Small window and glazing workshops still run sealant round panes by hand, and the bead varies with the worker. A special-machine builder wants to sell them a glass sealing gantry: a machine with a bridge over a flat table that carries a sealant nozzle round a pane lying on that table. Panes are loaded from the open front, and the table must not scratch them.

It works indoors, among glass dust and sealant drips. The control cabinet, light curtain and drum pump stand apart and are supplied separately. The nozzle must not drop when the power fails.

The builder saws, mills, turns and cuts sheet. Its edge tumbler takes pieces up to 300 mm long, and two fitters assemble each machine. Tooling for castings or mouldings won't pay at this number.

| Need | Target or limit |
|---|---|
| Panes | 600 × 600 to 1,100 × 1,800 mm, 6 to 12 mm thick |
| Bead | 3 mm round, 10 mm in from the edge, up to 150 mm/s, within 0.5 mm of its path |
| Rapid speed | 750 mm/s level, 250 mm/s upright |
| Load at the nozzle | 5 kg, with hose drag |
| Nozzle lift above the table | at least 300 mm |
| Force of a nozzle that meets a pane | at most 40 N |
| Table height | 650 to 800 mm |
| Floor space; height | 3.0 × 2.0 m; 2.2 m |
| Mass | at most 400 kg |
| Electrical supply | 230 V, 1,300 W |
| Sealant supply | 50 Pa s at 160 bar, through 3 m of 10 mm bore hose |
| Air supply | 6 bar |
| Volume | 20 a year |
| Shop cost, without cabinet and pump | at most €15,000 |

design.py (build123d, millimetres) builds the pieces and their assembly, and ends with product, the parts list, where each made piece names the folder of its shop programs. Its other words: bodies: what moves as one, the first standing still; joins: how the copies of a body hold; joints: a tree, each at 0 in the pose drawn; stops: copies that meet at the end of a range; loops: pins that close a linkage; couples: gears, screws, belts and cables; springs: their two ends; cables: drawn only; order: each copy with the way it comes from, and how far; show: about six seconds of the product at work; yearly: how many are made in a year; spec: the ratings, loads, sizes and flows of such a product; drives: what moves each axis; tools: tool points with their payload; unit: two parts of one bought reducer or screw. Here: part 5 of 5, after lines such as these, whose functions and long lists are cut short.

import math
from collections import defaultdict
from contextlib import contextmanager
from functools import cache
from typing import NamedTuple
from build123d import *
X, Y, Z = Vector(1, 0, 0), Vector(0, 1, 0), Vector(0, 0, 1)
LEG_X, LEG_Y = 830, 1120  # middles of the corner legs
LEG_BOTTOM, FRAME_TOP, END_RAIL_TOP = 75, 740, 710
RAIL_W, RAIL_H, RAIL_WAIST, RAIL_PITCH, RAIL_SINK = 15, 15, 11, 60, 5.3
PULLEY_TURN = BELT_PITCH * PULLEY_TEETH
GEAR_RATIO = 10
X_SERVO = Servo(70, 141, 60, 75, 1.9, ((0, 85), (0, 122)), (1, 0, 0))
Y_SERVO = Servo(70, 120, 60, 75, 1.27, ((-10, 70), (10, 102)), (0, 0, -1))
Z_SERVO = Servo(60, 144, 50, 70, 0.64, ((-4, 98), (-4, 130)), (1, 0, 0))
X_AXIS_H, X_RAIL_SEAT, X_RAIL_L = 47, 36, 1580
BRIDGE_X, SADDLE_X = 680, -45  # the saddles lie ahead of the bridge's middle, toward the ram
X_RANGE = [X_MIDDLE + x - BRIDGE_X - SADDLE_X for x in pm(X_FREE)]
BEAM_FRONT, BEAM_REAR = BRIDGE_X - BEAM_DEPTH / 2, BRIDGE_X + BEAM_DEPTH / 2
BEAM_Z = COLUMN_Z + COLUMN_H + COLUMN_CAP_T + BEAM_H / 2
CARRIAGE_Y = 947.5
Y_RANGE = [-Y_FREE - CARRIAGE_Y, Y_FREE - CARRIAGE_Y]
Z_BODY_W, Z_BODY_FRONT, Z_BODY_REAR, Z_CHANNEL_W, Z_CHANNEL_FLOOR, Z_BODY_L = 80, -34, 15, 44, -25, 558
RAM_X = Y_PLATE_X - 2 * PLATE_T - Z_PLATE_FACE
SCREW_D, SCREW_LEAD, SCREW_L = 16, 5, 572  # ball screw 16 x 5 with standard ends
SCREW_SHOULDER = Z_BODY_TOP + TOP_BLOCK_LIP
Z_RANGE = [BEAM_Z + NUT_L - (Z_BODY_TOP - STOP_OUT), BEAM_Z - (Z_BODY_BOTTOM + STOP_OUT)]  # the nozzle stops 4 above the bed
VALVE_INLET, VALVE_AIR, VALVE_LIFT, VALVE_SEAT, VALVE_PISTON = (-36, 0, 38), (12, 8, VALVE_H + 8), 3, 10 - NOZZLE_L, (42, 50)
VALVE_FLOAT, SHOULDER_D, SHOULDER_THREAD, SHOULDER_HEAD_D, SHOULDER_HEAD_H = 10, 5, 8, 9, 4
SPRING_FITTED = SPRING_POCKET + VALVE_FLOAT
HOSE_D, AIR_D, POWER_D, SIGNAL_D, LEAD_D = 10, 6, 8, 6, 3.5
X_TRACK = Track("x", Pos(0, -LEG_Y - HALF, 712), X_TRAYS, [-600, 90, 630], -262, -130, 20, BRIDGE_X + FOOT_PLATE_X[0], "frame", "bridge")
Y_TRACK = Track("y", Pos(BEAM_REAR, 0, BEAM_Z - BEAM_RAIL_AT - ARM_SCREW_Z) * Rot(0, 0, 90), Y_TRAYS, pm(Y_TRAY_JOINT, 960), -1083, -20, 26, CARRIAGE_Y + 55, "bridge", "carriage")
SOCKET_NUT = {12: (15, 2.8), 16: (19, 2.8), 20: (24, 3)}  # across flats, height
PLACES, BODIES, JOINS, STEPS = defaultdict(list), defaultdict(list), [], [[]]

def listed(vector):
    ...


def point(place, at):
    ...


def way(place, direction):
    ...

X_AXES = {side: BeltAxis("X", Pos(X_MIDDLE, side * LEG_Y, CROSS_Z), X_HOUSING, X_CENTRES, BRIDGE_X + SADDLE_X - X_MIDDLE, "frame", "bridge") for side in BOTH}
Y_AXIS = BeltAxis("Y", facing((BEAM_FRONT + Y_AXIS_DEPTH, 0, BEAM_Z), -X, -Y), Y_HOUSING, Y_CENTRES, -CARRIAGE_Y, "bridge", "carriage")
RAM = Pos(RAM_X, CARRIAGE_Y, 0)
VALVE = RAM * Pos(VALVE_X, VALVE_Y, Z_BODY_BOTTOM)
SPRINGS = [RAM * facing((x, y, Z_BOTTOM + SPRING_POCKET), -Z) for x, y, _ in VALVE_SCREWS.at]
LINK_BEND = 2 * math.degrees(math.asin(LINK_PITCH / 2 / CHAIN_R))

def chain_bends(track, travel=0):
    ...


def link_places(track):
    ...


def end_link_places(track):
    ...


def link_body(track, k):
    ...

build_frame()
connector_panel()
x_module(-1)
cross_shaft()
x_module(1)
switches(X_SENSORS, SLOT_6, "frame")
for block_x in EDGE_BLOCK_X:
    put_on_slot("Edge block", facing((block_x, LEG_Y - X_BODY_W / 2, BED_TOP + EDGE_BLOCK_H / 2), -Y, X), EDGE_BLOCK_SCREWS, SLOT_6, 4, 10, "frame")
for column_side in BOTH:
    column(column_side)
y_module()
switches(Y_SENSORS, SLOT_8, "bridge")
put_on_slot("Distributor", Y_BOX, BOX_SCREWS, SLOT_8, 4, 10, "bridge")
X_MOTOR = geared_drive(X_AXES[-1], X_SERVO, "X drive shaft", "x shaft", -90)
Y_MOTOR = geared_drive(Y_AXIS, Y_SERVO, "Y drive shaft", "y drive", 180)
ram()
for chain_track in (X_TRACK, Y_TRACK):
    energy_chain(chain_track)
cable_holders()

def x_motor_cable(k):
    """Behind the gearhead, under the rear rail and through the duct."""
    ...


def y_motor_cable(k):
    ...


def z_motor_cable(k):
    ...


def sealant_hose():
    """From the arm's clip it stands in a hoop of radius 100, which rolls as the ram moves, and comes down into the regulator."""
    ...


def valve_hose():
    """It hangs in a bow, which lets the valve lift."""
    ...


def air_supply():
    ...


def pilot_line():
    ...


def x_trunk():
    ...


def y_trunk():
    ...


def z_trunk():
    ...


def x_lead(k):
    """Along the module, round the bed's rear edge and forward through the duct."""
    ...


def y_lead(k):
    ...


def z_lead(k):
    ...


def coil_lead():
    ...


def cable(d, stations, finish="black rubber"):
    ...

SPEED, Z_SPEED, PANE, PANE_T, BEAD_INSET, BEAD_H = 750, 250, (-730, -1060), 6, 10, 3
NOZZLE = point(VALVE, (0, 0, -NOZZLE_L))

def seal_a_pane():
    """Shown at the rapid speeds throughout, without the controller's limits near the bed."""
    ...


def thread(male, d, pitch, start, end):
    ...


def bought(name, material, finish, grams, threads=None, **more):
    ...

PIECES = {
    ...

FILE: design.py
    **{f"Lock nut M{m}": bought(f"hex lock nut M{m}x1.5, {flats} across flats, {height} high", "brass C360", "nickel", m / 6, [thread(False, m, 1.5, (0, 0, 0), (0, 0, height))]) for m, (flats, height) in SOCKET_NUT.items()},
}


def joint(name, kind, on, moves, at, axis, **more):
    return {"name": name, "type": kind, "on": on, "moves": moves, "at": listed(at), "axis": listed(axis), **more}


def pulley_joint(name, axis, side):
    return joint(name, "hinge", axis.base, name, axis.end(side).position, way(axis.place, Y))


def chain_joints(track):
    places, bends = link_places(track), chain_bends(track)
    return [joint(link_body(track, k), "hinge", link_body(track, k - 1), link_body(track, k), at.position, way(at, -Y), range=[round(-bend, 3), round(LINK_BEND - bend, 3)], limp=True) for k, (at, bend) in enumerate(zip(places, bends))]


def thrust(servo, mm_a_turn, efficiency):
    return round(servo.torque * 2000 * math.pi / mm_a_turn * efficiency, -1)


def drive(name, newtons, speed, **more):
    """The torque limit is set to twice rated, which is what the couplings and the belts' teeth bear."""
    return {"joint": name, "by": [f"{name.upper()} motor-1", f"{name.upper()} motor rotor-1"], "rated": newtons, "peak": 2 * newtons, "speed": speed, **more}


DEGREES_A_MM = 360 / PULLEY_TURN

product = {
    "name": "Glass sealing gantry",
    "yearly": 20,
    "pieces": PIECES,
    "bodies": dict(BODIES),
    "joins": JOINS,
    "joints": [
        joint("x", "slide", "frame", "bridge", (BRIDGE_X, -LEG_Y, FRAME_TOP + X_RAIL_SEAT + RAIL_H / 2), X, range=X_RANGE),
        joint("y", "slide", "bridge", "carriage", (BEAM_FRONT - RAIL_H / 2, CARRIAGE_Y, BEAM_Z), Y, range=Y_RANGE),
        joint("z", "slide", "carriage", "ram", (RAM_X + Z_BODY_REAR + RAIL_H / 2, CARRIAGE_Y, BEAM_Z), Z, range=Z_RANGE),
        joint("float", "slide", "ram", "valve", VALVE.position, Z, range=[0, VALVE_FLOAT]),
        joint("needle", "slide", "valve", "needle", VALVE.position, Z, range=[0, VALVE_LIFT]),
        pulley_joint("x shaft", X_AXES[-1], 1),
        pulley_joint("right return", X_AXES[-1], -1),
        pulley_joint("left return", X_AXES[1], -1),
        pulley_joint("y drive", Y_AXIS, 1),
        pulley_joint("y return", Y_AXIS, -1),
        joint("x rotor", "hinge", "frame", "x rotor", X_MOTOR.position, Y),
        joint("y rotor", "hinge", "bridge", "y rotor", Y_MOTOR.position, Z),
        joint("z screw", "hinge", "ram", "z screw", point(RAM, (0, 0, SCREW_SHOULDER)), Z),
        *chain_joints(X_TRACK),
        *chain_joints(Y_TRACK),
    ],
    "loops": [{"between": [link_body(track, track.links - 1), track.mover], "at": listed(end_link_places(track)[1].position), "axis": listed(way(track.place, -Y))} for track in (X_TRACK, Y_TRACK)],
    "stops": [
        {"joint": "x", "at": X_RANGE[0], "between": ["Saddle-1", "Buffer-3"]},
        {"joint": "x", "at": X_RANGE[1], "between": ["Saddle-1", "Buffer-1"]},
        {"joint": "y", "at": Y_RANGE[0], "between": ["Y plate-1", "Buffer-9"]},
        {"joint": "y", "at": Y_RANGE[1], "between": ["Y plate-1", "Buffer-11"]},
        {"joint": "z", "at": Z_RANGE[0], "between": ["Stop sleeve-1", "Ball nut-1"]},
        {"joint": "z", "at": Z_RANGE[1], "between": ["Stop sleeve-2", "Ball nut-1"]},
        {"joint": "float", "at": 0, "between": ["Sealant valve-1", "Z end block-1"]},
        {"joint": "float", "at": VALVE_FLOAT, "between": ["Shoulder screw-1", "Z end block-1"]},
        *[{"joint": "needle", "at": lift, "between": ["Valve needle-1", "Sealant valve-1"]} for lift in (0, VALVE_LIFT)],
    ],
    "springs": [{"copy": f"Float spring-{k + 1}", "from": ["ram", listed(at.position)], "to": ["valve", listed(point(at, SPRING_FITTED * Z))]} for k, at in enumerate(SPRINGS)],
    "couples": [
        {"follows": "x shaft", "drive": "x", "ratio": DEGREES_A_MM, "between": ["Pulley-1", "Belt clamp-1"], "belt": "X belt-1"},
        {"follows": "right return", "drive": "x shaft", "between": ["Idler pulley-1", "Pulley-1"], "belt": "X belt-1"},
        {"follows": "left return", "drive": "x shaft", "between": ["Idler pulley-2", "Pulley-2"], "belt": "X belt-2"},
        {"follows": "x rotor", "drive": "x shaft", "ratio": GEAR_RATIO, "between": ["Gearhead input-1", "Gearhead output-1"], "unit": True},
        {"follows": "y drive", "drive": "y", "ratio": -DEGREES_A_MM, "between": ["Pulley-3", "Belt clamp-3"], "belt": "Y belt-1"},
        {"follows": "y return", "drive": "y drive", "between": ["Idler pulley-3", "Pulley-3"], "belt": "Y belt-1"},
        {"follows": "y rotor", "drive": "y drive", "ratio": GEAR_RATIO, "between": ["Gearhead input-2", "Gearhead output-2"], "unit": True},
        {"follows": "z screw", "drive": "z", "ratio": 360 / SCREW_LEAD, "between": ["Ball screw-1", "Ball nut-1"], "unit": True},
    ],
    "drives": [
        drive("x", thrust(X_SERVO, PULLEY_TURN / GEAR_RATIO, 0.88), SPEED),
        drive("y", thrust(Y_SERVO, PULLEY_TURN / GEAR_RATIO, 0.88), SPEED),
        drive("z", thrust(Z_SERVO, SCREW_LEAD, 0.9), Z_SPEED, brake=True),
        {"joint": "needle", "by": ["Sealant valve-1", "Valve needle-1"], "rated": 150, "peak": 200, "speed": 50},
    ],
    "tools": [{"on": "Sealant valve-1", "at": listed(NOZZLE), "payload_kg": 5}],
    # The cabinet stands apart; its cables and hoses plug into the connector panel.
    # 230 V AC, 2.5 kVA, through the isolator, a breaker for each drive, the filter and the safety contactors, feeds three servo drives:
    #   X drive, 3.5 A and 7 A peak: X power and X encoder cables, panel sockets 9 and 10
    #   Y drive, 2.6 A and 5.2 A peak: Y power and Y encoder cables, sockets 8 and 7, through the X chain
    #   Z drive, 1.6 A and 3.2 A peak, with the brake's output: Z power and Z encoder cables, sockets 5 and 6, through both chains
    #   power cables are 4 x 1 mm2 with earth and screen, and a 0.5 mm2 brake pair; the drives give the encoders 5 V, 0.2 A
    # Earth: the frame by the stud on the panel; the bridge and the ram by their motors' earth cores, through screws in bare threads.
    # 24 V DC, 5 A, fused, from the cabinet's supply: the Z brake 0.3 A, the pilot valve 0.13 A from a controller output, nine switches of 15 mA on its inputs
    #   X switches: distributor on the panel, socket 11; Y switches: distributor on the beam, socket 4; Z switches and pilot valve: distributor on the ram, socket 3
    # Belts, chains and the cross shaft run open: the cell's light curtain guards them.
    # It, the two-channel stop button and the limit switches give a category 1 stop: the pilot valve drops and the drives brake at peak torque, in 55 ms at most.
    #   After 0.2 s the safety relay takes the torque off and applies the Z brake. Without power, each drive's relay shorts its motor's windings.
    # The controller holds z to 100 mm/s within 20 mm of its stops, and x and y to 150 mm/s while z is within 20 mm of the lower one.
    # Sealant of 50 Pa s from a drum pump at 160 bar: socket 1 and a braided PTFE hose, DN 6, 225 bar, to the regulator on the ram.
    #   A 3 mm bead at 150 mm/s takes 1.06 ml/s, at which 3 m of DN 10 from the pump lose 7 bar and the 6.3 m of DN 6 lose 105.
    #   The regulator holds 20 bar, open or shut: 8 for the short hose and 12 for the valve, so that a bead starts without a blob.
    # Air at 6 bar: socket 2 to the pilot valve, and on to the valve's cylinder.
    "cables": [
        *[cable(d, x_motor_cable(k)) for k, d in enumerate((POWER_D, SIGNAL_D))],
        *[cable(d, y_motor_cable(k)) for k, d in enumerate((POWER_D, SIGNAL_D))],
        *[cable(d, z_motor_cable(k)) for k, d in enumerate((POWER_D, SIGNAL_D))],
        *[cable(SIGNAL_D, trunk()) for trunk in (x_trunk, y_trunk, z_trunk)],
        *[cable(LEAD_D, switch_lead(k)) for switch_lead in (x_lead, y_lead, z_lead) for k in range(3)],
        cable(LEAD_D, coil_lead()),
        cable(HOSE_D, sealant_hose(), "#55555a rubber"),
        cable(HOSE_D, valve_hose(), "#55555a rubber"),
        cable(AIR_D, air_supply(), "#55555a rubber"),
        cable(AIR_D, pilot_line(), "#55555a rubber"),
    ],
    "order": STEPS[0],
    "show": seal_a_pane(),
    "spec": {
        "grams": 300_000,
        "volts": 230,
        "watts": 1300,
        "flows": [{"of": "sealant", "bar": 160, "in": listed(point(VALVE, VALVE_INLET) - 3 * Z), "out": listed(NOZZLE + 2 * Z), "open": {"needle": VALVE_LIFT}, "shut": {"needle": 0}, "bore": 2}],
    },
}
